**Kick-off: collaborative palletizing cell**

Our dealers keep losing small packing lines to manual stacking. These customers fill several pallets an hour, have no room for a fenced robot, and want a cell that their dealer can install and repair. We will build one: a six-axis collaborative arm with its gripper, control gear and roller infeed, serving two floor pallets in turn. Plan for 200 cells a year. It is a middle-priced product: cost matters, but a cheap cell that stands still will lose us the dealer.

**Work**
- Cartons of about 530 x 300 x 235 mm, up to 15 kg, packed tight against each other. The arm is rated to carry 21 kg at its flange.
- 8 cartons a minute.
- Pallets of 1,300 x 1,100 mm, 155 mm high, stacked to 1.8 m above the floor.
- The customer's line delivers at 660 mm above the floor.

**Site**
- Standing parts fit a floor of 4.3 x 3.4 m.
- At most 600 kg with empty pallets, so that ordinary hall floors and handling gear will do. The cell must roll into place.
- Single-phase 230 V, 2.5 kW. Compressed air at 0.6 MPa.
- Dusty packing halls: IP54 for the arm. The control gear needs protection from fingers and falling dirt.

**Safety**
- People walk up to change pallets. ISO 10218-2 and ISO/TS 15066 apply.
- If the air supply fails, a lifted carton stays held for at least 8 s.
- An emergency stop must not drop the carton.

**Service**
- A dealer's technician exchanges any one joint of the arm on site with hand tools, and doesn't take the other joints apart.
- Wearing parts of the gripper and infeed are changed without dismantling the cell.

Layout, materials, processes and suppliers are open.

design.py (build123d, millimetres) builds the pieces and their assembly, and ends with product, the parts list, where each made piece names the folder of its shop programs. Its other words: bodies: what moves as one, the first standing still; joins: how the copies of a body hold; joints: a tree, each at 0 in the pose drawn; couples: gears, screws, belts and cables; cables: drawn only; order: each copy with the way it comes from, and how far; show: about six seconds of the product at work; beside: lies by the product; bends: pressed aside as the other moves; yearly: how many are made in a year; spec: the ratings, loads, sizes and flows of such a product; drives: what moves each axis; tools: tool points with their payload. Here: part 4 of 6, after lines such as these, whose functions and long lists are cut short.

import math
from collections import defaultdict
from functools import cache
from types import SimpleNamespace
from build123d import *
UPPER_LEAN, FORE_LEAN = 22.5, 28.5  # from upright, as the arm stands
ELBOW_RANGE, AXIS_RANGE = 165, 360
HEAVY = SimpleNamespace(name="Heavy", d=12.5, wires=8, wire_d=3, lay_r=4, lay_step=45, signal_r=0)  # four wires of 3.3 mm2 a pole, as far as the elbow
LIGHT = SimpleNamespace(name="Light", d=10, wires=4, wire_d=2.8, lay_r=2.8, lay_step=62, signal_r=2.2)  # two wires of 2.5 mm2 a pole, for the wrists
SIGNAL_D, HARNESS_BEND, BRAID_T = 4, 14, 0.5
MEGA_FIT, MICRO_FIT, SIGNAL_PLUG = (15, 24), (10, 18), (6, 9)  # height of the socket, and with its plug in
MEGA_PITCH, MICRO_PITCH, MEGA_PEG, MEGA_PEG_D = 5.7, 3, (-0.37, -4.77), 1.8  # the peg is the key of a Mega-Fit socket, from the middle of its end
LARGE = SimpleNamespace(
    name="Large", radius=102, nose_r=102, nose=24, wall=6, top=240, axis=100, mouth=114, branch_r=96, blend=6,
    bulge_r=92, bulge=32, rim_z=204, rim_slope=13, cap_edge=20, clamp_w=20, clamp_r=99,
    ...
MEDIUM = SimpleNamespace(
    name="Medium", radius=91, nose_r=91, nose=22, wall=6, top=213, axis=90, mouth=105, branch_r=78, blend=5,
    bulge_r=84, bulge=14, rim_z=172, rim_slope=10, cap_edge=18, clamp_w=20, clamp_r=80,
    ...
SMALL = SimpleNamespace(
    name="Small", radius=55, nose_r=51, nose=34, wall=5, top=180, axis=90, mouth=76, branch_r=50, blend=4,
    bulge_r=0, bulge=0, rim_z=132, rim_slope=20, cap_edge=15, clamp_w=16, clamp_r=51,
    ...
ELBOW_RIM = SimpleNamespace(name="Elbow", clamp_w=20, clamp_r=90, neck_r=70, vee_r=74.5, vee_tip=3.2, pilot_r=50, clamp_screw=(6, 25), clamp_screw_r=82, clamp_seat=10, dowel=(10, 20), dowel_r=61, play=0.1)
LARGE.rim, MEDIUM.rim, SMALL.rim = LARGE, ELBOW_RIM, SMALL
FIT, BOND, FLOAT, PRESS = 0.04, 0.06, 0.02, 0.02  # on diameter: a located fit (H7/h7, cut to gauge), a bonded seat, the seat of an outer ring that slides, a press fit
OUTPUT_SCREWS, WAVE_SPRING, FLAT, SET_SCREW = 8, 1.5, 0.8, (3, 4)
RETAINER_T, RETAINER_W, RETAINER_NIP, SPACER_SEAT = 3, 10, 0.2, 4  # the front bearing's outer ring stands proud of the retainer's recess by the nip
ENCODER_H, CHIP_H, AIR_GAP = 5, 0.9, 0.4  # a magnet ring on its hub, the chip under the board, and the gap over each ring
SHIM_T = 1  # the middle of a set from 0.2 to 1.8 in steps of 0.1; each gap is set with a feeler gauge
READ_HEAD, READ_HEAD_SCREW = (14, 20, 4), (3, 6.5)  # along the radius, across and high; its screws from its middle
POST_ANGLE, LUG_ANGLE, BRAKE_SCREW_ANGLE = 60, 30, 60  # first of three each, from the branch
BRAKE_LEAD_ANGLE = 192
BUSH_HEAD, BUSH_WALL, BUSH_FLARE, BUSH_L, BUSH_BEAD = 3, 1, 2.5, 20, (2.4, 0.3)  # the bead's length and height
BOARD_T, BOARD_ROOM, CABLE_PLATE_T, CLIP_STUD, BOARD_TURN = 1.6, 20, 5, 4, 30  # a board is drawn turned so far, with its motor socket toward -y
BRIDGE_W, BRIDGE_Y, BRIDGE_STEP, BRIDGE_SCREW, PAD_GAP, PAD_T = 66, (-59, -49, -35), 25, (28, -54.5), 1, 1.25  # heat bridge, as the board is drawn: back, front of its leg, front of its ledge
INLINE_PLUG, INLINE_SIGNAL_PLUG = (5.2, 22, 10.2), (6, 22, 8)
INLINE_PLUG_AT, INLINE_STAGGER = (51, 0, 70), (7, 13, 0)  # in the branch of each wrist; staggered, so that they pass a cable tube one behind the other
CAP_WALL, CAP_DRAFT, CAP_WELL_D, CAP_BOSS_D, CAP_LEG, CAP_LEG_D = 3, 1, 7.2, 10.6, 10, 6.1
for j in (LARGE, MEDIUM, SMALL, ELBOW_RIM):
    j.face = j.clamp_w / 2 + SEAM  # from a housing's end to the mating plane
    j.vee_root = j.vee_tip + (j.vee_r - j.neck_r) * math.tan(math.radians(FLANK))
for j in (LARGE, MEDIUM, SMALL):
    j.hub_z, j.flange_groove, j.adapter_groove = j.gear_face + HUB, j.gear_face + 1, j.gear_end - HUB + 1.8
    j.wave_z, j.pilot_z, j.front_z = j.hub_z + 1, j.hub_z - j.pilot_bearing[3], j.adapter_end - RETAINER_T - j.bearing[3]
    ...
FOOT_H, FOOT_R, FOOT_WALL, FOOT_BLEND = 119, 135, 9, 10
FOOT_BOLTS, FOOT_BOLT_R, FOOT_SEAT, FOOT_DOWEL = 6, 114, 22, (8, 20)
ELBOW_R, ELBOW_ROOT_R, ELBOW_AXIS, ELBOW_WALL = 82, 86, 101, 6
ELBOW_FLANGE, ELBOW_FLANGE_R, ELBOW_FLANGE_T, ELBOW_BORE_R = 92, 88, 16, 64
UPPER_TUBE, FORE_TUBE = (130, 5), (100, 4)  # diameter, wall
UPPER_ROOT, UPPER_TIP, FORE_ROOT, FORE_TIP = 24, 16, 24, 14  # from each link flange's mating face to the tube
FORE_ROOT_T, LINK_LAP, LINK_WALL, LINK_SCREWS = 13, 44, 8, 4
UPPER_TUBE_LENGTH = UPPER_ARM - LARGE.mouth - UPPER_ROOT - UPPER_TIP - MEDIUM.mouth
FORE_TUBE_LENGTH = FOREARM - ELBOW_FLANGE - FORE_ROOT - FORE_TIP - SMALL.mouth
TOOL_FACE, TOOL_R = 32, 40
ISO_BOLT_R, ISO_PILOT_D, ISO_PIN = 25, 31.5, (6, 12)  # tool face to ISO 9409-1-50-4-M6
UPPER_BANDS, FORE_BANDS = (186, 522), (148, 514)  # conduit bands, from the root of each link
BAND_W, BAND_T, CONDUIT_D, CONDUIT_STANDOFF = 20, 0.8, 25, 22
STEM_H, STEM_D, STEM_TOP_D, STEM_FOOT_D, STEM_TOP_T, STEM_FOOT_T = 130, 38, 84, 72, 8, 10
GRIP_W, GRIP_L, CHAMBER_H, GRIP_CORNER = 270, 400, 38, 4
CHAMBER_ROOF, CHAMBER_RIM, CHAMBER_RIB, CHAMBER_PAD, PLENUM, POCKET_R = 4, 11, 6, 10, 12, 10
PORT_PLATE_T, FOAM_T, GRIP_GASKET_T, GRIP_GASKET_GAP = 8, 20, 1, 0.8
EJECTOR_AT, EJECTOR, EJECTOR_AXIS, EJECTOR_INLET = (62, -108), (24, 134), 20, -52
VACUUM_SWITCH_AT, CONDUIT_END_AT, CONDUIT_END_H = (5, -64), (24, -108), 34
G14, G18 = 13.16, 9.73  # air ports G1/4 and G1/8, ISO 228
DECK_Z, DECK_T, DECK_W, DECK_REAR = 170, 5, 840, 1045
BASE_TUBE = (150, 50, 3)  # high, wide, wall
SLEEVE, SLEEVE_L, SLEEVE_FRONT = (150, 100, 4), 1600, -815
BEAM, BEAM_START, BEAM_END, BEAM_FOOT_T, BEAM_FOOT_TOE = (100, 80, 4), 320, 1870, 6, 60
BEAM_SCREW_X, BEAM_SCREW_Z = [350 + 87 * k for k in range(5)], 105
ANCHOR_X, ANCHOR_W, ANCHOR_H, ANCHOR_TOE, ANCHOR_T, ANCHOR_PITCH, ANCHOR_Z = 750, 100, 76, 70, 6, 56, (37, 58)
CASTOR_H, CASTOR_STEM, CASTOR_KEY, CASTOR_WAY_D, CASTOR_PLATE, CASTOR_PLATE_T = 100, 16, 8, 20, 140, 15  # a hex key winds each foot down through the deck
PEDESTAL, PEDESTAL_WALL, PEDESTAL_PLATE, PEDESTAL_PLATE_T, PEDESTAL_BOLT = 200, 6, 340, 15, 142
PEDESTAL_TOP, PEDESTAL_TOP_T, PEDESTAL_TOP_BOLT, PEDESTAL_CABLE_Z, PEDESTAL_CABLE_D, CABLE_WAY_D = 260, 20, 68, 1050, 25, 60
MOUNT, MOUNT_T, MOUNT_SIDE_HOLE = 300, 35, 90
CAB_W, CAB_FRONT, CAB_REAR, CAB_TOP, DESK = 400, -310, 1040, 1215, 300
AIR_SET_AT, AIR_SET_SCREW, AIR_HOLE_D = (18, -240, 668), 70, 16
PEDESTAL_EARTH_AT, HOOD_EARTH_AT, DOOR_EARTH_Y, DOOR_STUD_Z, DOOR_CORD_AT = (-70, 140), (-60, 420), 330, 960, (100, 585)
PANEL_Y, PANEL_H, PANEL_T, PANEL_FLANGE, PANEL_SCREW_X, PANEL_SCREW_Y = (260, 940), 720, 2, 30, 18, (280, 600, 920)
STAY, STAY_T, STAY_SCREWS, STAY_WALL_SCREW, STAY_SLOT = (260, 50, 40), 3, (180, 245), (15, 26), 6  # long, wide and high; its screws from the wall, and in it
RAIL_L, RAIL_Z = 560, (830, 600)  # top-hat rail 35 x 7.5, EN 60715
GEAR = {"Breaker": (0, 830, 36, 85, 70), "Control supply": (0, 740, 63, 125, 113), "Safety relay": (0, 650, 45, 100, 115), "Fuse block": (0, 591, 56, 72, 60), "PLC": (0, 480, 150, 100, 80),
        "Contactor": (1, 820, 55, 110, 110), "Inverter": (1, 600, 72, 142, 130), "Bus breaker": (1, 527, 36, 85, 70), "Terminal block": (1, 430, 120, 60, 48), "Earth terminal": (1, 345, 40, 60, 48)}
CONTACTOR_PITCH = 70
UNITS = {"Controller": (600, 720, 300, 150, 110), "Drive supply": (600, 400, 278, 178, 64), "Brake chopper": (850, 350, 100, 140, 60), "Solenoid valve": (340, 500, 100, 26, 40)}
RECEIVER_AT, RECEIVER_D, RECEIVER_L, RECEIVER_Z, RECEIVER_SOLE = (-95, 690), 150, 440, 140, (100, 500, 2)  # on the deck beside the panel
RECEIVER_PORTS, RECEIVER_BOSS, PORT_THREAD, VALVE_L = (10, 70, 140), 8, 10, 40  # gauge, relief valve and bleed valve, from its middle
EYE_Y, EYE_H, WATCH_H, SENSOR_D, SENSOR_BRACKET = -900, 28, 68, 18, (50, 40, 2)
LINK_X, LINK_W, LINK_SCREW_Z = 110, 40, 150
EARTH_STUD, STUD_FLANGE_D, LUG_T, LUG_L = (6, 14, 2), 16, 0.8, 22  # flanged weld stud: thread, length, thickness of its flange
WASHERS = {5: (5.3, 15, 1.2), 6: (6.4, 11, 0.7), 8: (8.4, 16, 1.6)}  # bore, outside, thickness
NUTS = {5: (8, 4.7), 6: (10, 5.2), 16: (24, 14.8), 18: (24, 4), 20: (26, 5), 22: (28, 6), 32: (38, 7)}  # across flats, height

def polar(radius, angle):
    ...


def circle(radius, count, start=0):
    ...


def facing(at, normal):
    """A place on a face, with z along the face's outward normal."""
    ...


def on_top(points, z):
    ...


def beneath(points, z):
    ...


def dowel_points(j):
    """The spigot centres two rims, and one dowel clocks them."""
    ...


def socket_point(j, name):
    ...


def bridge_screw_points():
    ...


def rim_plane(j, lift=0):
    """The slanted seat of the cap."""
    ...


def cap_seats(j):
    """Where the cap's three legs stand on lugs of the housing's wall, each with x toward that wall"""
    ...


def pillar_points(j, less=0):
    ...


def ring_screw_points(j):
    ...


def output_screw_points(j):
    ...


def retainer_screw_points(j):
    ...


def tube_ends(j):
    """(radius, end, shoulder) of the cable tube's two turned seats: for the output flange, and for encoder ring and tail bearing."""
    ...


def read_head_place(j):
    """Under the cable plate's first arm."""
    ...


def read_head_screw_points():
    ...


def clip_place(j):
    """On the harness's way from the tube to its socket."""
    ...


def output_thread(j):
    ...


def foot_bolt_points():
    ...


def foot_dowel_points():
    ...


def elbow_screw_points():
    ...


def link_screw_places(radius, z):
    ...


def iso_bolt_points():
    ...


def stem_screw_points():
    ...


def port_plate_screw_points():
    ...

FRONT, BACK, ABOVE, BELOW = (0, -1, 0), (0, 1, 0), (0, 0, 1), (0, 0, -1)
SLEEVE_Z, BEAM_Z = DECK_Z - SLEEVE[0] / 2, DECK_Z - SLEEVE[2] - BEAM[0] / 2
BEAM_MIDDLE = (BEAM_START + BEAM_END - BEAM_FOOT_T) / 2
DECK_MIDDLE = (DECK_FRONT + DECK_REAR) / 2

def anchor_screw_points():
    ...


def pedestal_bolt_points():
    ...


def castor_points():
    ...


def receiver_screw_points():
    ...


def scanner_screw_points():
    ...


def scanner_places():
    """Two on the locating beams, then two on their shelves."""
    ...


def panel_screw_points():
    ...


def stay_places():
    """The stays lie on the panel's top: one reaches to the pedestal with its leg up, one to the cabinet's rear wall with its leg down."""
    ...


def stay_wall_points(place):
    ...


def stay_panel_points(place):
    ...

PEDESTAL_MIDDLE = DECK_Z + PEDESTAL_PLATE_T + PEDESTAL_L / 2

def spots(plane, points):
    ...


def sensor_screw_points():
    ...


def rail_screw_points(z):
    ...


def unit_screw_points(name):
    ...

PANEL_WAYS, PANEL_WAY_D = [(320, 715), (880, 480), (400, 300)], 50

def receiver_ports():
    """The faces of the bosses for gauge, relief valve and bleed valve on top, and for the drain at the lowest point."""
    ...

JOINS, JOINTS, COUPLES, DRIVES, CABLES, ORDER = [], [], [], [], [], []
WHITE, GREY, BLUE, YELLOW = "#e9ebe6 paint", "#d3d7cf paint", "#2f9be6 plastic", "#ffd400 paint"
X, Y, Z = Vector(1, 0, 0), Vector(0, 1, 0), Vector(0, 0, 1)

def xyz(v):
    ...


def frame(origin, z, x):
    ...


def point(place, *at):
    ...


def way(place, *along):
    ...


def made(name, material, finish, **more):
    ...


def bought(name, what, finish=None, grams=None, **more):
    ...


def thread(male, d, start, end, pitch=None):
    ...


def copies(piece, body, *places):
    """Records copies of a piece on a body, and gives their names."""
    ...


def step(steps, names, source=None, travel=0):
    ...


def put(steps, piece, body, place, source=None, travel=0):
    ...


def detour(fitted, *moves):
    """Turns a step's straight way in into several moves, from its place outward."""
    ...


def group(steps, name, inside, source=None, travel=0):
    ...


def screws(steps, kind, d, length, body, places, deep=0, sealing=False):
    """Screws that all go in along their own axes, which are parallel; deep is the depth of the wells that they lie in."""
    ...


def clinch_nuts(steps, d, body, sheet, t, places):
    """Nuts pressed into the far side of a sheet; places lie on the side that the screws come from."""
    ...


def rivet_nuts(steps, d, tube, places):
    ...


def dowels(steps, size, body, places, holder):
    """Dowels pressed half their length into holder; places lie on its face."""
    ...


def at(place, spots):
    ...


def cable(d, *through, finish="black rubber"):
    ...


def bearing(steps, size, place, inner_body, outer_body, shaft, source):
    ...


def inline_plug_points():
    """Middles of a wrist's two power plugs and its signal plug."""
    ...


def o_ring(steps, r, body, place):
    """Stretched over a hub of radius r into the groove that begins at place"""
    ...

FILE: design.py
def joint_module(j, title, place, output_place, case, output, tool=False):
    """One joint, built aside. case carries the housing and output the flange; gives the steps and the copies that others meet."""
    steps, rotor_steps, n, turning, up = [], [], j.name, title + " rotor", way(place, 0, 0, 1)
    lift, size = lambda z: place * Pos(0, 0, z), "Small" if j is SMALL else "Large"  # the elbow has the large board and pillars
    motor = f"frameless torque motor, 48 V, {j.motor}, {2 * j.stator_r} across, with winding thermistor and {'two leads of 0.75' if j is SMALL else 'four leads of 2.5'} mm2 a phase on a plug"
    shell = put(steps, made(f"{n} housing", "aluminium A356", WHITE), case, place)
    stator = put(steps, bought(f"{n} stator", motor, "dark grey paint", j.grams["stator"], material="electrical steel M270-35A"), case, place, -up, j.rear[0])
    put(steps, bought(f"{n} wave spring", f"wave spring washer for bearing {j.bearing[0]}, 3.5 high when free", "blackened steel", 3, material="spring steel"), case, lift(j.rear[0] + j.bearing[3]), -up, j.rear[1])
    shaft = put(rotor_steps, made(f"{n} motor shaft", "alloy steel 42CrMo4", "steel"), turning, place)
    rotor = put(rotor_steps, bought(f"{n} rotor", motor, "steel", j.grams["rotor"]), turning, place, up, 110)
    bearing(rotor_steps, j.bearing, lift(j.rear[0]), turning, case, shaft, up)
    plate_steps = []
    put(plate_steps, made(f"{n} adapter plate", "aluminium 6061-T6", "aluminium"), case, place)
    bearing(plate_steps, j.bearing, lift(j.front_z), turning, case, shaft, up)
    put(plate_steps, made(f"{n} bearing retainer", "structural steel S355", "zinc steel"), case, lift(j.adapter_end - RETAINER_T), up, 10)
    screws(plate_steps, "Countersunk", 3, 8, case, at(place, on_top(retainer_screw_points(j), j.adapter_end)))
    o_ring(plate_steps, j.spline_r - 2, case, lift(j.adapter_groove))
    group(rotor_steps, title + " adapter", plate_steps, -up, j.adapter_end)
    put(rotor_steps, made(f"{n} shaft spacer", "structural steel S355", "steel"), turning, place, -up, j.adapter_end)  # it is the drift that presses the inner ring home
    group(steps, turning, rotor_steps, -up, j.board_z)

    gear, mass = f"strain wave reducer, size {j.size}, {j.ratio}:1, hat type with crossed-roller bearing", j.grams["gear"]
    taps = [thread(False, j.output_screw[0], (x, y, j.gear_face), (x, y, j.gear_face + output_thread(j))) for x, y in output_screw_points(j)]
    flexspline = copies(bought(f"{n} flexspline", gear, "steel", round(0.48 * mass)), case, place)[0]
    spline = copies(bought(f"{n} circular spline", gear, "steel", round(0.39 * mass), threads=taps), output, output_place)[0]
    wave = copies(bought(f"{n} wave generator", gear, "steel", round(0.13 * mass)), turning, place)[0]
    step(steps, [flexspline, spline, wave], -up, j.adapter_end + 10)
    screws(steps, "Cap", *j.ring_screw, case, at(place, beneath(ring_screw_points(j), j.gear_ring)), j.gear_ring)
    circlip = bought(f"Circlip {j.wave_d}", f"circlip for shafts DIN 471, {j.wave_d} x {j.circlip[0]}", "blackened steel", material="spring steel", flexible=True)
    JOINS.append([put(steps, circlip, turning, lift(j.circlip_z), -up, j.gear_end), shaft, "snap"])
    bearing(steps, j.pilot_bearing, lift(j.pilot_z), turning, output, shaft, -up)
    seal = put(steps, bought(f"{n} lip seal", f"radial shaft seal {2 * j.rim.neck_r:g} x {2 * j.gear_r} x {j.seal_w - 1}", "black rubber", round(j.gear_r ** 2 / 110), material="rubber NBR"), case, lift(0.5), -up, 15)
    flange_steps = []
    flange = put(flange_steps, made("Tool flange" if tool else f"{n} output flange", "aluminium 7075-T6", "aluminium"), output, output_place)
    o_ring(flange_steps, j.spline_r, output, output_place * Pos(0, 0, j.flange_groove))
    tube = put(flange_steps, made(f"{n} cable tube", *j.tube_metal), output, output_place, up, 30)
    group(steps, title + " output", flange_steps, -up, j.top)
    screws(steps, "Cap", *j.output_screw, output, at(output_place, beneath(output_screw_points(j), j.output_seat)), TOOL_FACE)

    what = f"spring-applied brake 48 V, {j.brake_nm} Nm"
    step(steps, copies(bought(f"{n} brake", what, "blackened steel", round(0.85 * j.grams["brake"])), case, lift(j.rear[1])) + copies(bought(f"{n} brake disc", what, "steel", round(0.15 * j.grams["brake"])), turning, lift(j.rear[1])), up, 90)
    screws(steps, "Cap", *j.brake_screw, case, at(place, on_top(circle(j.brake_screw_r, 3, BRAKE_SCREW_ANGLE), j.rear[1] + j.brake_h)))

    def encoder(side, what, body, z, bore, seat):
        """A ring slid onto its shoulder and locked by a set screw, so that board and brake come out at the cap; a key reaches that screw over the low side of the slanted rim."""
        ring_place, tapped = lift(z) * Rot(0, 0, j.set_screw_angle), [thread(False, SET_SCREW[0], (j.encoder_r, 0, ENCODER_H / 2), (bore / 2, 0, ENCODER_H / 2))]
        put(steps, bought(f"{n} {side} encoder ring", f"{what}, on a hub, {2 * j.encoder_r:g} x {bore}", "dark grey plastic", round(j.encoder_r), threads=tapped), body, ring_place, up, 70)
        put(steps, bought("Set screw M{}x{}".format(*SET_SCREW), "ISO4026 M{}x{}".format(*SET_SCREW), "blackened steel"), body, ring_place * facing((seat / 2 + SET_SCREW[1], 0, ENCODER_H / 2), X), way(ring_place, 1, 0, 0), j.radius + j.bulge)

    # Both rings have poles 1.5 long, whose field is gone 5 from their face; they lie 12 apart, and each has a reader of its own.
    put(steps, bought(f"{n} ring shim", f"shim rings DIN 988, {j.encoder_d} x {j.shim_d}, {SHIM_T} thick together", "steel", round((j.shim_d ** 2 - j.encoder_d ** 2) * 0.006)), turning, lift(j.motor_ring_z - SHIM_T), up, 70)
    encoder("motor", f"magnetic nonius encoder ring, {32 if j is SMALL else 64} pole pairs, pole pitch 1.5", turning, j.motor_ring_z, j.encoder_d, j.encoder_d - FIT)
    as_board = lambda z: lift(z) * Rot(0, 0, -BOARD_TURN)
    if j is not SMALL:  # with thermal paste under its leg
        bridge = put(steps, made("Heat bridge", "aluminium 6063-T6", "aluminium"), case, as_board(j.rear[1]), up, 90)
        screws(steps, "Cap", 4, 35, case, at(as_board(j.rear[1]), on_top(bridge_screw_points(), BRIDGE_STEP)))
        pad = bought("Thermal pad", f"insulating thermal pad {BRIDGE_W} x {BRIDGE_Y[2] - BRIDGE_Y[1]} x {PAD_T}, 5 W/mK, self-adhesive", "grey rubber", 3, material="silicone")
        JOINS.append([put(steps, pad, case, as_board(j.board_z - PAD_GAP), up, 70), bridge, "glue"])
    posts = circle(j.post_r, 3, POST_ANGLE)
    post = bought(f"Standoff M3x{j.post}", f"hexagon standoff M3 x {j.post}, male and female", "brass", round(j.post / 5), material="brass C360", threads=[thread(True, 3, (0, 0, 0), (0, 0, -6)), thread(False, 3, (0, 0, j.post), (0, 0, j.post - 8))])
    step(steps, copies(post, case, *at(place, on_top(posts, j.rear[1]))), up, 70)
    put(steps, made(f"{size} drive board", "FR4", "green"), case, as_board(j.board_z), up, 70)
    screws(steps, "Button", 3, 8, case, at(place, on_top(posts, j.board_z + BOARD_T)))
    encoder("output", "absolute magnetic nonius encoder ring, pole pitch 1.5", output, j.output_ring_z, j.tail_bearing[1], 2 * tube_ends(j)[1][0])
    step(steps, copies(made(f"{size} pillar", "free-cutting steel 11SMnPb30", "blackened steel"), case, *at(place, on_top(pillar_points(j), j.rear[1]))), up, 80)
    plate_steps, plate_top, head_place = [], j.plate_z + CABLE_PLATE_T, lift(j.plate_z - SHIM_T) * read_head_place(j)
    put(plate_steps, made(f"{n} cable plate", "aluminium 5052-H32", "aluminium"), case, lift(j.plate_z))
    put(plate_steps, made("Read head shim", "stainless steel 304", "stainless steel"), case, head_place, -up, 10)
    head = bought("Read head", "absolute encoder read head, 5 V, 19 bit, with a turn counter that is kept without power", "green plastic", 4, threads=[thread(False, 3, (x, y, 0), (x, y, -READ_HEAD[2])) for x, y in read_head_screw_points()])
    put(plate_steps, head, case, head_place, -up, 10)
    screws(plate_steps, "Button", 3, 10, case, spots(lift(plate_top) * read_head_place(j), read_head_screw_points()))
    clip = bought(f"{n} harness clip", f"cable tie on a screw-in foot M3, {j.clip_h} high, for a bundle of {j.harness.d}", "black plastic", 2, material="PA6", threads=[thread(True, 3, (0, 0, 0), (0, 0, -CLIP_STUD))])
    clip = put(plate_steps, clip, case, lift(plate_top) * clip_place(j), up, 10)
    group(steps, title + " cable plate", plate_steps, up, 40)
    screws(steps, "Cap", *j.pillar_screw, case, at(place, on_top(pillar_points(j), plate_top)))
    bearing(steps, j.tail_bearing, lift(plate_top - j.tail_bearing[3]), output, case, tube, up)
    if not tool:  # no harness runs through the last tube
        for (_, z, _), out in zip(tube_ends(j), (-1, 1)):
            JOINS.append([put(steps, made(f"{n} tube bush", "acetal (POM)", "white plastic"), output, output_place * facing((0, 0, z), Z * out), up * out, BUSH_L + 5), tube, "snap"])
        braid = copies(bought(f"{n} harness sleeve", f"braided polyester sleeve {j.harness.d}", "black plastic", 3, material="PET", flexible=True), case, place * clip_place(j) * Pos(-j.clip_r, 0))
        steps.append({"put": braid, "in_place": "threaded"})
        JOINS.append([clip, *braid, "tie"])
    if j is SMALL:
        power = bought("In-line plug", "keyed, latching in-line plug and socket, 2 poles of 20 A for 2.5 mm2", "black plastic", 4)
        for piece, spot in zip((power, power, bought("In-line signal plug", "keyed, latching in-line plug and socket, 6 poles of 3 A", "black plastic", 2)), inline_plug_points()):
            steps.append({"put": copies(piece, case, place * Pos(spot)), "path": [xyz(way(place, 0, -spot.Y, j.axis - spot.Z)), xyz(way(place, 40, 0, 0))]})

    # The front bearing locates the rotor both ways: the retainer clamps its outer ring, and its inner ring lies between the shaft's collar and the spacer that the wave generator is pressed against.
    # A circlip holds the wave generator when its thrust turns toward the output.
    # The wave spring only preloads the rear bearing. The outer rings of rear, pilot and tail bearing slide in their seats, so that the housing may grow and the output flange comes off.
    # The pilot bearing stands clear of its seat's floor, so that the output screws put no thrust on it.
    # The cable tube is bonded square in a jig, which also seals it in the flange.
    JOINS.extend([[stator, shell, "glue"], [rotor, shaft, "glue"], [wave, shaft, "press"], [seal, shell, "press"], [tube, flange, "glue"]])

    def lead(d, below, edge, end, plug, finish="red plastic"):
        """A wire from its way below the board up past the edge, and over into its plug; all places are as the board is drawn."""
        edge, end, top = Vector(edge), Vector(end), j.board_z + BOARD_T
        crest = (edge + end) / 2 + Z * (top + plug[1] + min((end - edge).length / 2, 5 * d))
        route = [*below, *((edge + Z * z, Z) for z in (j.board_z, top + plug[1])), (crest, end - edge), *((end + Z * (top + z), -Z) for z in plug[::-1])]
        cable(d, *((case, point(as_board(0), *p), way(as_board(0), *v)) for p, v in route), finish=finish)

    def through_notch(x, outside, out=0):
        """From the winding out through the sleeve's notch, and up at y = -outside; a wire of the second row lies further out."""
        start, level = (j.rotor_r + j.stator_r) / 2, j.rear[1] - 2 * j.wire_d
        return [((x, -start - out, j.stator[1] + 3), Z), ((x, -(start + outside) / 2, level - out), -Y), ((x, -outside - out, level + 4 * j.wire_d), Z)]

    # Each pin of the motor's plug has a wire of its own from the winding. The thermistor's lead lies beside them, and the brake's comes from its coil.
    columns, pitch = (3, MICRO_PITCH) if j is SMALL else (j.columns["motor"], MEGA_PITCH)
    socket_y = j.sockets["motor"][1]
    outside = pitch / 2 + 5.5 * j.wire_d - socket_y
    for x in [(k - (columns - 1) / 2) * pitch for k in range(columns)]:
        for row in (-1, 1):
            out = 0.55 * row * j.wire_d
            lead(j.wire_d, through_notch(x, outside, out), (x, -outside - out), (x, socket_y + row * pitch / 2), j.motor_plug)
    aside = j.lead_w / 2 - 2
    lead(1, through_notch(aside, outside), (aside + 6, -j.board_r), j.sockets["winding"][:2], SIGNAL_PLUG, "white plastic")
    angle = BRAKE_LEAD_ANGLE + BOARD_TURN
    lead(1.5, [((*polar(j.brake_r - 4, angle), j.rear[1] + j.brake_h), Z)], polar(j.board_r + 2.5, angle), j.sockets["brake"][:2], SIGNAL_PLUG)
    cable(1.5, (case, point(head_place, 0, -READ_HEAD[1] / 2, -READ_HEAD[2] / 2), way(head_place, 0, -1, 0)), (case, point(place, *socket_point(j, "read head"), j.board_z + BOARD_T + 4), -up), finish="grey plastic")
    return SimpleNamespace(j=j, title=title, place=place, case=case, output=output, steps=steps, shell=shell, flange=flange, stator=stator, rotor=rotor, wave=wave, flexspline=flexspline, spline=spline, up=up)


def drive(m, on, moves, axis, limits):
    """The axis of a joint module, its drive, and its rotor, which turns ratio + 1 times for each turn of the circular spline."""
    turning, j = m.title + " rotor", m.j
    JOINTS.append({"name": m.title, "type": "hinge", "on": on, "moves": moves, "at": xyz(point(m.place, 0, 0, j.gear_ring)), "axis": xyz(axis), "range": limits})
    JOINTS.append({"name": turning, "type": "hinge", "on": m.case, "moves": turning, "at": xyz(point(m.place, 0, 0, j.adapter_end)), "axis": xyz(axis)})
    COUPLES.append({"follows": turning, "drive": m.title, "ratio": (j.ratio + 1) * (1 if moves == m.output else -1), "between": [m.wave, m.spline if moves == m.output else m.flexspline], "unit": True})
    DRIVES.append({"joint": m.title, "by": [m.stator, m.rotor], "rated": j.rated, "peak": j.peak, "speed": j.speed, "brake": True})


def clamp(steps, j, place, body, *rims):
    """Two halves and two screws of grade 12.9 round the rims that meet at place. All screws of the arm go in with threadlocker."""
    halves = [place, place * Rot(0, 0, 180)]
    for half in halves:
        name = put(steps, made(f"{j.name} clamp half", "aluminium 7075-T6", WHITE), body, half, way(half, 0, 1, 0), j.clamp_r + 10)
        JOINS.extend([name, rim, "clamp"] for rim in rims)
    for half in halves:
        screws(steps, "Cap", *j.clamp_screw, body, [half * facing((j.clamp_screw_r, j.clamp_seat, 0), Y)], j.clamp_r / 2)


def mouth_of(m):
    """The mating plane of a module's branch: z points out of the mouth, x toward the cap."""
    return m.place * frame((m.j.mouth, 0, m.j.axis), X, Z)


def link(steps, name, root_place, body, tube, root, tip, length, bands, side):
    """A link's tube with its two flanges, bonded and screwed, and its bands; gives the flanges and the place of the far mating face, z pointing back."""
    along, tube_place = way(root_place, 0, 0, 1), root_place * Pos(0, 0, root)
    tip_place = tube_place * Pos(0, 0, length + tip) * Rot(180, 0, 0)
    pipe = put(steps, made(f"{name} tube", "aluminium 6061-T6", WHITE), body, tube_place)
    what = f"conduit holder {CONDUIT_D} on a worm-drive hose clip {tube[0]} x {BAND_W}"
    band = bought(f"Band {tube[0]}", what, "stainless steel", round(tube[0] * 0.5), material="stainless steel 304")
    holder = bought(f"Conduit holder {tube[0]}", what, "black plastic", 30, material="PA6")
    for s in bands:
        seat = frame(point(root_place, 0, 0, s), along, side)
        JOINS.append([step(steps, copies(band, body, seat) + copies(holder, body, seat), along, root + length + 20 - s)[0], pipe, "clamp"])
    ends = [put(steps, made(f"{name} root", "aluminium 6061-T6", WHITE), body, root_place, -along, LINK_LAP + 5), put(steps, made(f"{name} tip", "aluminium 6061-T6", WHITE), body, tip_place, along, LINK_LAP + 5)]
    JOINS.extend([end, pipe, "glue"] for end in ends)
    for pair in zip(*(link_screw_places(tube[0] / 2, z) for z in (LINK_LAP / 2, length - LINK_LAP / 2))):
        screws(steps, "Countersunk", 5, 12, body, at(tube_place, pair))
    return *ends, tip_place


def into_plug(m, socket):
    """The last stretch of a harness, straight down through its plug."""
    return [(m.case, point(m.place, *socket_point(m.j, socket), m.j.board_z + BOARD_T + z), -m.up) for z in MEGA_FIT[::-1]]


def over_plate(m):
    """The harness's way up through a module's tube, where it is free to twist, and through the clip on the cable plate to its socket."""
    j, clip = m.j, m.place * clip_place(m.j)
    low, high = tube_ends(j)[0][1] - 2 * BUSH_HEAD, j.plate_z + CABLE_PLATE_T + j.clip_h
    return [(m.output, point(m.place, 0, 0, low), m.up), (m.case, point(m.place, 0, 0, high - HARNESS_BEND), m.up),
            *((m.case, point(clip, x, 0, high), way(clip, 1, 0, 0)) for x in (HARNESS_BEND - j.clip_r, 2)), *into_plug(m, j.tube_socket)]


def backward(through):
    return [(body, p, v * -1) for body, p, v in through[::-1]]


def in_joint(m, route):
    return [(m.case, point(m.place, *p), way(m.place, *v)) for p, v in route]


INLINE_REACH = INLINE_STAGGER[1] + INLINE_PLUG[1] / 2 + 1  # from the middle of the in-line plugs to where the harness bends


def onward(m):
    """The harness's way from a module's board over its edge, down beside the motor sleeve and out through the branch, or in a wrist down to the in-line plugs."""
    j, start, top = m.j, Vector(socket_point(m.j, "branch")), m.j.board_z + BOARD_T + MEGA_FIT[1]
    edge = X * ((j.board_r + j.radius - j.wall) / 2 if j is SMALL else max(j.board_r, j.sleeve_r) + HEAVY.d / 2 + 2)
    route = [((start + edge) / 2 + Z * (top + HARNESS_BEND), edge - start), (edge + Z * top, -Z), (edge + Z * j.board_z, -Z)]
    if j is SMALL:
        route += [(Vector(INLINE_PLUG_AT) + Vector(0, -INLINE_REACH - LIGHT.d, HARNESS_BEND), -Z)]
    else:
        route += [(edge + Z * (j.axis + 2 * HARNESS_BEND), -Z), (Vector(j.radius - j.wall + 1, 0, j.axis + HEAVY.d / 2), (1, 0, -0.6))]
    return [*backward(into_plug(m, "branch")), *in_joint(m, route)]


def slack_loop(m):
    """The way in at a wrist's branch and round to its in-line plugs; the loop lets them be joined outside the mouth."""
    j, (x, _, z) = m.j, INLINE_PLUG_AT
    return in_joint(m, [((x, HARNESS_BEND + 2, j.axis + 2), Y), ((x, INLINE_REACH + LIGHT.d, z + LIGHT.d), -Z)])


def inline_ends(m, side):
    """For each strand of a wrist's harness, its way into the in-line plugs from that side: each power plug takes a wire of either pole."""
    first, second, signals = inline_plug_points()
    poles = [plug + Z * (row * INLINE_PLUG[2] / 4) for row in (1, -1) for plug in (first, second)] + [signals]
    return [in_joint(m, [((p.X, y, p.Z), Y * -side) for y in (side * INLINE_REACH, p.Y + side * INLINE_PLUG[1] / 2)]) for p in poles]


def signal_plug(m, side):
    """The signal cable's last stretch, into the socket beside the harness's."""
    return [(m.case, point(m.place, *socket_point(m.j, side + " signals"), m.j.board_z + BOARD_T + z), -m.up) for z in (MEGA_FIT[1] - 4, SIGNAL_PLUG[0])]


def harness(h, through, first, last=(), tails=None):
    """A length of the arm's harness, wire by wire; first and last are the ends of its signal cable, which has plugs of its own, and tails carry each strand on."""
    ways = [Vector(v).normalized() for _, _, v in through]
    sides = [Plane(z_dir=ways[0], origin=(0, 0, 0)).x_dir]
    for a, b in zip(ways, ways[1:]):
        sides.append(sides[-1].rotate(Axis((0, 0, 0), a.cross(b)), a.get_angle(b)) if a.cross(b).length > 0.001 else sides[-1])
    strand = lambda u, v: [(body, Vector(p) + side * u + along.cross(side) * v, along) for (body, p, _), along, side in zip(through, ways, sides)]
    tails = tails or [[]] * (h.wires + 1)
    for k in range(h.wires):
        cable(h.wire_d, *strand(*polar(h.lay_r, h.lay_step * (k - (h.wires - 1) / 2))), *tails[k], finish="red plastic" if k < h.wires / 2 else "blue plastic")
    cable(SIGNAL_D, *backward(first), *strand(-h.signal_r, 0)[len(first):len(through) - len(last)], *last, *tails[-1], finish="grey plastic")


def build_arm(mount):
    """The arm from the foot outward; gives its six modules and the axes of its two tubes."""
    upper = Vector(0, -math.sin(math.radians(UPPER_LEAN)), math.cos(math.radians(UPPER_LEAN)))
    fore = Vector(0, -math.sin(math.radians(FORE_LEAN)), -math.cos(math.radians(FORE_LEAN)))
    stand = Pos(0, 0, CAB_TOP + MOUNT_T)
    dowels(ORDER, FOOT_DOWEL, "frame", at(stand, on_top(foot_dowel_points(), 0)), mount)
    foot = put(ORDER, made("Foot", "aluminium A356", WHITE), "frame", stand, Z, 30)
    screws(ORDER, "Cap", 12, 45, "frame", at(stand, on_top(foot_bolt_points(), FOOT_SEAT)), FOOT_H)

    def on_mouth(j, title, mouth, holder, branch, output, case):
        dowels(ORDER, j.dowel, output, at(mouth, on_top(dowel_points(j), 0)), holder)
        out = way(mouth, 0, 0, 1)
        m = joint_module(j, title, frame(point(mouth, 0, 0, j.face), out, branch), mouth * Pos(0, 0, j.face), case, output)
        group(ORDER, title, m.steps, out, 30)
        clamp(ORDER, j, mouth, output, holder, m.flange)
        return m

    def on_flange(j, title, face, holder, up, case, output, across, tool=False):
        """A module whose branch is clamped onto the flange at face (z pointing into that flange)."""
        branch = way(face, 0, 0, 1)
        place = frame(face.position - branch * j.mouth - up * j.axis, up, branch)
        m = joint_module(j, title, place, frame(place.position, up, across), case, output, tool)
        dowels(m.steps, j.dowel, case, at(mouth_of(m), on_top(dowel_points(j), 0)), m.shell)
        group(ORDER, title, m.steps, -branch, 30)
        clamp(ORDER, j, mouth_of(m), case, holder, m.shell)
        return m

    base = on_mouth(LARGE, "base", stand * Pos(0, 0, FOOT_H), foot, -X, "frame", "turret")
    shoulder = on_mouth(LARGE, "shoulder", mouth_of(base), base.shell, upper, "turret", "upper arm")
    dowels(ORDER, LARGE.dowel, "upper arm", at(mouth_of(shoulder), on_top(dowel_points(LARGE), 0)), shoulder.shell)
    steps = []
    root, tip, face = link(steps, "Upper arm", mouth_of(shoulder), "upper arm", UPPER_TUBE, UPPER_ROOT, UPPER_TIP, UPPER_TUBE_LENGTH, UPPER_BANDS, X.cross(upper) * -0.8 + X * 0.6)
    group(ORDER, "upper arm link", steps, upper, 30)
    clamp(ORDER, LARGE, mouth_of(shoulder), "upper arm", shoulder.shell, root)
    elbow = on_flange(MEDIUM, "elbow", face, tip, -X, "upper arm", "forearm", fore)

    knee_place, steps = frame(point(elbow.place, 0, 0, -MEDIUM.face), X, fore), []
    knee = put(steps, made("Elbow", "aluminium A356", WHITE), "forearm", knee_place)
    dowels(steps, ELBOW_RIM.dowel, "forearm", at(knee_place, beneath(dowel_points(ELBOW_RIM), 0)), knee)
    group(ORDER, "elbow casting", steps, X, 30)
    clamp(ORDER, ELBOW_RIM, knee_place, "forearm", knee, elbow.flange)
    root_place, steps = knee_place * frame((ELBOW_FLANGE, 0, ELBOW_AXIS), X, Z), []
    root, tip, face = link(steps, "Forearm", root_place, "forearm", FORE_TUBE, FORE_ROOT, FORE_TIP, FORE_TUBE_LENGTH, FORE_BANDS, fore.cross(X))
    group(ORDER, "forearm link", steps, fore, 30)
    for toward_conduit in (False, True):
        names = screws(ORDER, "Cap", 6, 16, "forearm", at(root_place, on_top([(x, y) for x, y in elbow_screw_points() if (y > 0) == toward_conduit], 6.5)))
    ORDER[-1] = {"put": names, "path": [xyz(fore * 25), xyz(way(root_place, 0, ELBOW_FLANGE_R, 0))]}  # these come in from the side, under the holders

    wrist1 = on_flange(SMALL, "wrist 1", face, tip, X, "forearm", "wrist link", Y)
    wrist2 = on_flange(SMALL, "wrist 2", wrist1.place * Pos(0, 0, -SMALL.face), wrist1.flange, Y, "wrist link", "hand", Z)
    wrist3 = on_flange(SMALL, "wrist 3", wrist2.place * Pos(0, 0, -SMALL.face), wrist2.flange, Z, "hand", "tool", X, True)

    bent, full = 180 - UPPER_LEAN - FORE_LEAN, [-AXIS_RANGE, AXIS_RANGE]
    drive(base, "frame", "turret", Z, full)
    drive(shoulder, "turret", "upper arm", X, [limit - UPPER_LEAN for limit in full])
    drive(elbow, "upper arm", "forearm", X, [-ELBOW_RANGE - bent, ELBOW_RANGE - bent])
    drive(wrist1, "forearm", "wrist link", X, full)
    drive(wrist2, "wrist link", "hand", Y, full)
    drive(wrist3, "hand", "tool", Z, full)
    modules = [base, shoulder, elbow, wrist1, wrist2, wrist3]
    for m in modules:
        rim = m.place * Location(rim_plane(m.j))
        gasket = put(ORDER, made(f"{m.j.name} cap gasket", "foam", "grey foam"), m.case, rim, m.up, 90)
        JOINS.append([gasket, m.shell, "glue"])
        put(ORDER, made(f"{m.j.name} cap", "ABS", BLUE), m.case, m.place, m.up, 90)
        screws(ORDER, "Button", 3, 16, m.case, [m.place * seat * Pos(0, 0, CAP_LEG) for seat in cap_seats(m.j)], 60, sealing=True)
    return modules, upper, fore


def build_gripper(wrist):
    """Stem, chamber, port plate and foam under the tool flange; gives the chamber's roof."""
    face = Pos(point(wrist.place, 0, 0, -TOOL_FACE))
    roof = face * Pos(0, 0, -STEM_H)
    plate = roof * Pos(0, 0, -CHAMBER_H - GRIP_GASKET_GAP - PORT_PLATE_T)
    dowels(ORDER, ISO_PIN, "tool", at(face, beneath([(ISO_BOLT_R, 0)], 0)), wrist.flange)
    put(ORDER, made("Stem", "aluminium 6061-T6", "aluminium"), "tool", roof, -Z, 20)
    screws(ORDER, "Cap", 6, 20, "tool", at(face, beneath(iso_bolt_points(), -STEM_TOP_T)), 40)
    steps = []
    put(steps, made("Vacuum chamber", "aluminium 6061-T6", "#25282b paint"), "tool", roof)
    stud = lambda d, pitch=None: [thread(True, d, (0, 0, 0), (0, 0, -CHAMBER_PAD), pitch)]  # all three go in with thread sealant
    put(steps, bought("Ejector", "three-stage vacuum ejector G1/4, 360 L/min suction, with silencer", "white plastic", 110, threads=stud(G14, 1.337)), "tool", roof * Pos(*EJECTOR_AT), Z, 20)
    put(steps, bought("Vacuum switch", "vacuum switch G1/8, 24 V", "black plastic", 45, threads=stud(G18, 0.907)), "tool", roof * Pos(*VACUUM_SWITCH_AT), Z, 20)
    put(steps, bought("Conduit end clamp", f"swivel clamp for conduit {CONDUIT_D}, on a stud M8", "black plastic", 25, threads=stud(8)), "tool", roof * Pos(*CONDUIT_END_AT), Z, 20)
    group(ORDER, "chamber", steps, -Z, 20)
    screws(ORDER, "Cap", 6, 20, "tool", at(roof, beneath(stem_screw_points(), -CHAMBER_PAD)), CHAMBER_H, sealing=True)
    put(ORDER, made("Chamber gasket", "rubber EPDM", "black rubber"), "tool", roof * Pos(0, 0, -CHAMBER_H - GRIP_GASKET_T), -Z, 20)
    ports = put(ORDER, made("Port plate", "aluminium 6061-T6", "white paint"), "tool", plate, -Z, 20)
    screws(ORDER, "Countersunk", 4, 16, "tool", at(plate, beneath(port_plate_screw_points(), 0)))
    JOINS.append([put(ORDER, made("Foam pad", "foam", "black foam"), "tool", plate * Pos(0, 0, -FOAM_T), -Z, 20), ports, "glue"])
    return roof


def steel(name, finish=GREY, material="mild steel S235"):
    return made(name, material, finish)


def weld(one, *others):
    JOINS.extend([one, other, "weld"] for other in others)


def bushes(steps, hole, wall, holder, places):
    piece = bought(f"Cable bush {hole}x{wall}", f"rubber cable bush for a {hole} hole in a {wall} wall", "black rubber", round(hole / 6), material="rubber EPDM")
    JOINS.extend([name, holder, "snap"] for name in step(steps, copies(piece, "frame", *places), way(places[0], 0, 0, 1), 15))


LUGS = {}


def lugged_stud(steps, name, body, sheet, place):
    """A stud, welded on before coating and masked, with a ring lug under a lock washer and a nut; LUGS keeps where the wire or cord enters the lug."""
    (d, long, collar), out = EARTH_STUD, way(place, 0, 0, 1)
    stud = bought("Weld stud", f"flanged weld stud M{d} x {long}", "steel", 6, material="mild steel S235", threads=[thread(True, d, (0, 0, collar), (0, 0, long))])
    weld(put(steps, stud, body, place, out, 10), sheet)
    put(steps, bought("Ring lug", f"ring lug M{d}", "zinc steel", 2, material="copper"), body, place * Pos(0, 0, collar), out, long + 2)
    put(steps, bought(f"Lock washer M{d}", f"serrated lock washer DIN 6798, M{d}", "zinc steel", 0.4), body, place * Pos(0, 0, collar + LUG_T), out, long + 2)
    put(steps, bought(f"Nut M{d}", f"ISO4032 M{d}", "zinc steel"), body, place * Pos(0, 0, collar + LUG_T + WASHERS[d][2]), out, long + 2)
    LUGS[name] = body, point(place, LUG_L, 0, collar + 2.5), way(place, -1, 0, 0)

def build_base():
    """The welded base with its castors, beams and anchors, and the pedestal."""
    steps, under = [], DECK_Z - DECK_T
    high, wide, _ = BASE_TUBE
    sleeve = put(steps, steel("Front sleeve"), "frame", Pos(0, SLEEVE_FRONT + SLEEVE[1] / 2, SLEEVE_Z))
    sides = [put(steps, steel("Side beam"), "frame", Pos(side * (DECK_W - wide) / 2, DECK_MIDDLE, under - high / 2) * Rot(0, 0, 90), Y, 20) for side in (-1, 1)]
    crosses = [put(steps, steel("Cross beam"), "frame", Pos(0, y, under - high / 2), Z, high + 10) for y in (-(PEDESTAL_PLATE + wide) / 2, (PEDESTAL_PLATE + wide) / 2, DECK_REAR - wide / 2)]
    weld(sleeve, *sides)
    for cross in crosses:
        weld(cross, *sides)
    weld(put(steps, steel("Seat plate"), "frame", Pos(0, 0, under - PEDESTAL_PLATE_T), Z, 30), *crosses[:2])
    for x, y in castor_points():
        weld(put(steps, steel("Castor plate"), "frame", Pos(x, y, CASTOR_H), Z, 90), sides[x > 0], crosses[2] if y > 0 else sleeve)
    weld(put(steps, steel("Deck"), "frame", Pos(0, DECK_MIDDLE, under), Z, 20), *sides, *crosses)
    rivet_nuts(steps, 6, sleeve, [facing((side * LINK_X, SLEEVE_FRONT, LINK_SCREW_Z), FRONT) for side in (-1, 1)])
    rivet_nuts(steps, 8, sleeve, [facing((side * ANCHOR_X + x, SLEEVE_FRONT, z), FRONT) for side in (-1, 1) for x, z in anchor_screw_points()])
    group(ORDER, "base frame", steps)
    castor = bought("Castor", f"levelling castor, 500 kg, wound from above through its hollow stem M{CASTOR_STEM}", "black plastic", 1100, threads=[thread(True, CASTOR_STEM, (0, 0, CASTOR_H), (0, 0, CASTOR_H + CASTOR_PLATE_T))])
    step(ORDER, copies(castor, "frame", *(Pos(x, y) for x, y in castor_points())), -Z, 120)

    for side in (-1, 1):
        steps, turn = [], Pos(0, SLEEVE_FRONT + SLEEVE[2] + BEAM[1] / 2) * Rot(0, 0, 90 - 90 * side)
        beam = put(steps, steel("Locating beam", YELLOW), "frame", turn * Pos(BEAM_MIDDLE, 0, BEAM_Z))
        weld(put(steps, steel("Beam foot", YELLOW), "frame", turn * Pos(BEAM_END - BEAM_FOOT_T, 0), X * side, 20), beam)
        rivet_nuts(steps, 8, beam, [facing((side * x, SLEEVE_FRONT + SLEEVE[2], BEAM_SCREW_Z), FRONT) for x in BEAM_SCREW_X])
        rivet_nuts(steps, 6, beam, spots(scanner_places()[side > 0], scanner_screw_points()))
        group(ORDER, f"{'left' if side < 0 else 'right'} beam", steps, X * side, SLEEVE_L / 2 - BEAM_START + 20)
        screws(ORDER, "Button", 8, 20, "frame", [facing((side * x, SLEEVE_FRONT, BEAM_SCREW_Z), FRONT) for x in BEAM_SCREW_X])
        put(ORDER, steel("Anchor bracket", YELLOW), "frame", frame((side * ANCHOR_X, SLEEVE_FRONT, 0), Z, -Y), -Y, 20)
        screws(ORDER, "Button", 8, 20, "frame", [facing((side * ANCHOR_X + x, SLEEVE_FRONT - ANCHOR_T, z), FRONT) for x, z in anchor_screw_points()])

    steps = []
    tube = put(steps, steel("Pedestal tube"), "frame", frame((0, 0, PEDESTAL_MIDDLE), -X, Z))
    foot = put(steps, steel("Pedestal foot"), "frame", Pos(0, 0, DECK_Z), -Z, 20)
    weld(tube, foot, put(steps, steel("Pedestal head"), "frame", Pos(0, 0, CAB_TOP - PEDESTAL_TOP_T), Z, 20))
    lugged_stud(steps, "pedestal", "frame", foot, frame((*PEDESTAL_EARTH_AT, DECK_Z + PEDESTAL_PLATE_T), Z, Y))  # bolts on masked seats take its earth on to base and arm
    group(ORDER, "pedestal", steps, Z, 20)
    bushes(ORDER, PEDESTAL_CABLE_D, PEDESTAL_WALL, tube, [facing((0, PEDESTAL / 2, PEDESTAL_CABLE_Z), BACK)])
    screws(ORDER, "Cap", 12, 35, "frame", on_top(pedestal_bolt_points(), DECK_Z + PEDESTAL_PLATE_T))


GEAR_AS_SOLD = {"Breaker": ("miniature circuit breaker, 2 poles, 230 V 16 A", 240), "Control supply": ("power supply 230 V to 24 V 10 A", 1000), "Safety relay": ("two-channel programmable safety relay 24 V, PL d, with delayed outputs and two-channel inputs for the stop button and four scanners", 300),
                "Fuse block": ("fuse terminals, three quick-acting of 1, 0.5 and 2 A for 48 V, and six of 1 to 4 A for 24 V", 120), "Bus breaker": ("DC circuit breaker, 2 poles, 60 V 50 A", 240),
                "PLC": ("PLC 24 V, 16 inputs and 16 outputs", 500), "Contactor": ("contactor 80 A DC, coil 24 V", 900), "Inverter": ("inverter 230 V 400 W with safe torque off", 800), "Terminal block": ("terminal block set, 76 A", 400), "Earth terminal": ("earth terminal set, green and yellow, bonded to its rail", 120),
                "Controller": ("robot motion controller 24 V, RS-485 and Ethernet", 3500), "Drive supply": ("power supply 230 V to 48 V 3000 W, with its own fans", 4000), "Brake chopper": ("shunt regulator 48 V, 300 W, 3 kW peak, with thermal switch", 900),
                "Solenoid valve": ("solenoid valve 3/2, G1/4, 24 V, latching", 250)}


def panel_stay(place):
    """Screws a stay onto the panel; gives where its other screws enter the wall."""
    put(ORDER, made("Panel stay", "galvanised steel DX51D", "zinc steel"), "frame", place, Z, 20)
    screws(ORDER, "Button", 5, 10, "frame", on_top(stay_panel_points(place), DECK_Z + PANEL_H + STAY_T))
    return stay_wall_points(place)


def build_panel():
    bushes(ORDER, AIR_HOLE_D, DECK_T, "Deck-1", on_top([RECEIVER_AT], DECK_Z))
    steps, tank = [], Pos(*RECEIVER_AT, DECK_Z)
    ports = [thread(False, G14, port.position, point(port, 0, 0, -PORT_THREAD - 3), 1.337) for port in receiver_ports()]
    put(steps, bought("Air receiver", "air receiver 7 L, 1 MPa, with four ports G1/4, and non-return valve and pressure switch 24 V at its inlet", "#1682b8 paint", 3200, threads=ports), "frame", tank)
    fittings = [("Receiver gauge", "pressure gauge 50, 0 to 1 MPa, G1/4 below", "stainless steel", 90), ("Relief valve", "safety valve G1/4, set to 0.8 MPa", "brass", 50),
                ("Bleed valve", "lockable ball valve G1/4 with silencer", "brass", 80), ("Drain valve", "ball valve G1/4 to push-in 10", "brass", 60)]
    for fitting, port in zip(fittings, at(tank, receiver_ports())):  # all four go in with thread sealant
        put(steps, bought(*fitting, threads=[thread(True, G14, (0, 0, 0), (0, 0, -PORT_THREAD), 1.337)]), "frame", port, way(port, 0, 0, 1), 20)
    detour(steps[-1], -Z * (PORT_THREAD + 1), -X * RECEIVER_D)  # the drain valve comes in from the side
    group(ORDER, "receiver", steps, Z, 20)
    screws(ORDER, "Button", 5, 8, "frame", on_top(receiver_screw_points(), DECK_Z + RECEIVER_SOLE[2]))
    steps = []
    panel = put(steps, made("Electrical panel", "galvanised steel DX51D", "zinc steel"), "frame", side_place(0))
    clinch_nuts(steps, 5, "frame", panel, PANEL_T, on_top([spot for place in stay_places() for spot in stay_panel_points(place)], DECK_Z + PANEL_H))
    bushes(steps, PANEL_WAY_D, PANEL_T, panel, [facing((0, *spot), -X) for spot in PANEL_WAYS])
    clinch_nuts(steps, 4, "frame", panel, PANEL_T, [facing((0, *spot), -X) for z in RAIL_Z for spot in rail_screw_points(z)])
    clinch_nuts(steps, 4, "frame", panel, PANEL_T, [facing((PANEL_T, y + u, z + v), X) for name, (y, z, *_) in UNITS.items() for u, v in unit_screw_points(name)])
    left = lambda y, z: frame((0, y, z), -X, -Y)
    for index, z in enumerate(RAIL_Z):
        bar = put(steps, bought("DIN rail", f"top-hat rail 35 x 7.5 x {RAIL_L}, EN 60715", "zinc steel", 190), "frame", left(sum(PANEL_Y) / 2, z), -X, 20)
        screws(steps, "Button", 4, 6, "frame", [facing((-1, *spot), -X) for spot in rail_screw_points(z)], 10)
        for name, (on, y, *_) in GEAR.items():
            for k in range((1 + (name == "Contactor")) * (on == index)):
                piece = bought(name, GEAR_AS_SOLD[name][0], "light grey plastic", GEAR_AS_SOLD[name][1])
                JOINS.append([put(steps, piece, "frame", left(y - k * CONTACTOR_PITCH, z), -X, 20), bar, "snap"])
    for name, (y, z, *_) in UNITS.items():
        place = frame((PANEL_T, y, z), X, Y)
        put(steps, bought(name, GEAR_AS_SOLD[name][0], "aluminium", GEAR_AS_SOLD[name][1]), "frame", place, X, 20)
        screws(steps, "Button", 4, 6, "frame", spots(place * Pos(0, 0, 2), unit_screw_points(name)), UNITS[name][4])
    group(ORDER, "panel", steps, Z, 20)
    screws(ORDER, "Button", 5, 8, "frame", on_top(panel_screw_points(), DECK_Z + PANEL_T))
    screws(ORDER, "Button", 5, 10, "frame", [facing(p + Y * STAY_T, Y) for p in panel_stay(stay_places()[0])])


def through_panel(steps, piece, d, place, t, pitch=1.5, behind=60):
    """A threaded device from outside, and its nut from behind."""
    out = way(place, 0, 0, 1)
    put(steps, piece, "frame", place, out, behind)
    nut = bought(f"Nut M{d}", f"panel nut M{d} x {pitch}", "black plastic", 4, threads=[thread(False, d, (0, 0, 0), (0, 0, NUTS[d][1]), pitch)])
    put(steps, nut, "frame", place * Pos(0, 0, -t - NUTS[d][1]), -out, behind)


def photo_sensor(steps, bracket, place, height, length):
    put(steps, steel(bracket, GREY, "steel DC01"), "frame", place, Z, 20)
    screws(steps, "Button", 4, length, "frame", spots(place * Pos(0, 0, SENSOR_BRACKET[2]), sensor_screw_points()), height + 20)
    sensor = bought("Photo sensor", "photoelectric sensor M18, 24 V", "black plastic", 50, threads=[thread(True, SENSOR_D, (0, 0, 0), (0, 0, -30), 1)])
    through_panel(steps, sensor, SENSOR_D, place * facing((0, 0, height), -X), SENSOR_BRACKET[2], 1, 45)


def screwed_on(steps, piece, place, points):
    put(steps, piece, "frame", place, way(place, 0, 0, 1), 70)
    screws(steps, "Button", 4, 10, "frame", spots(place * Pos(0, 0, 6), points))


def side_place(side):
    return frame((side * CAB_W / 2, 0, 0), X, Y)
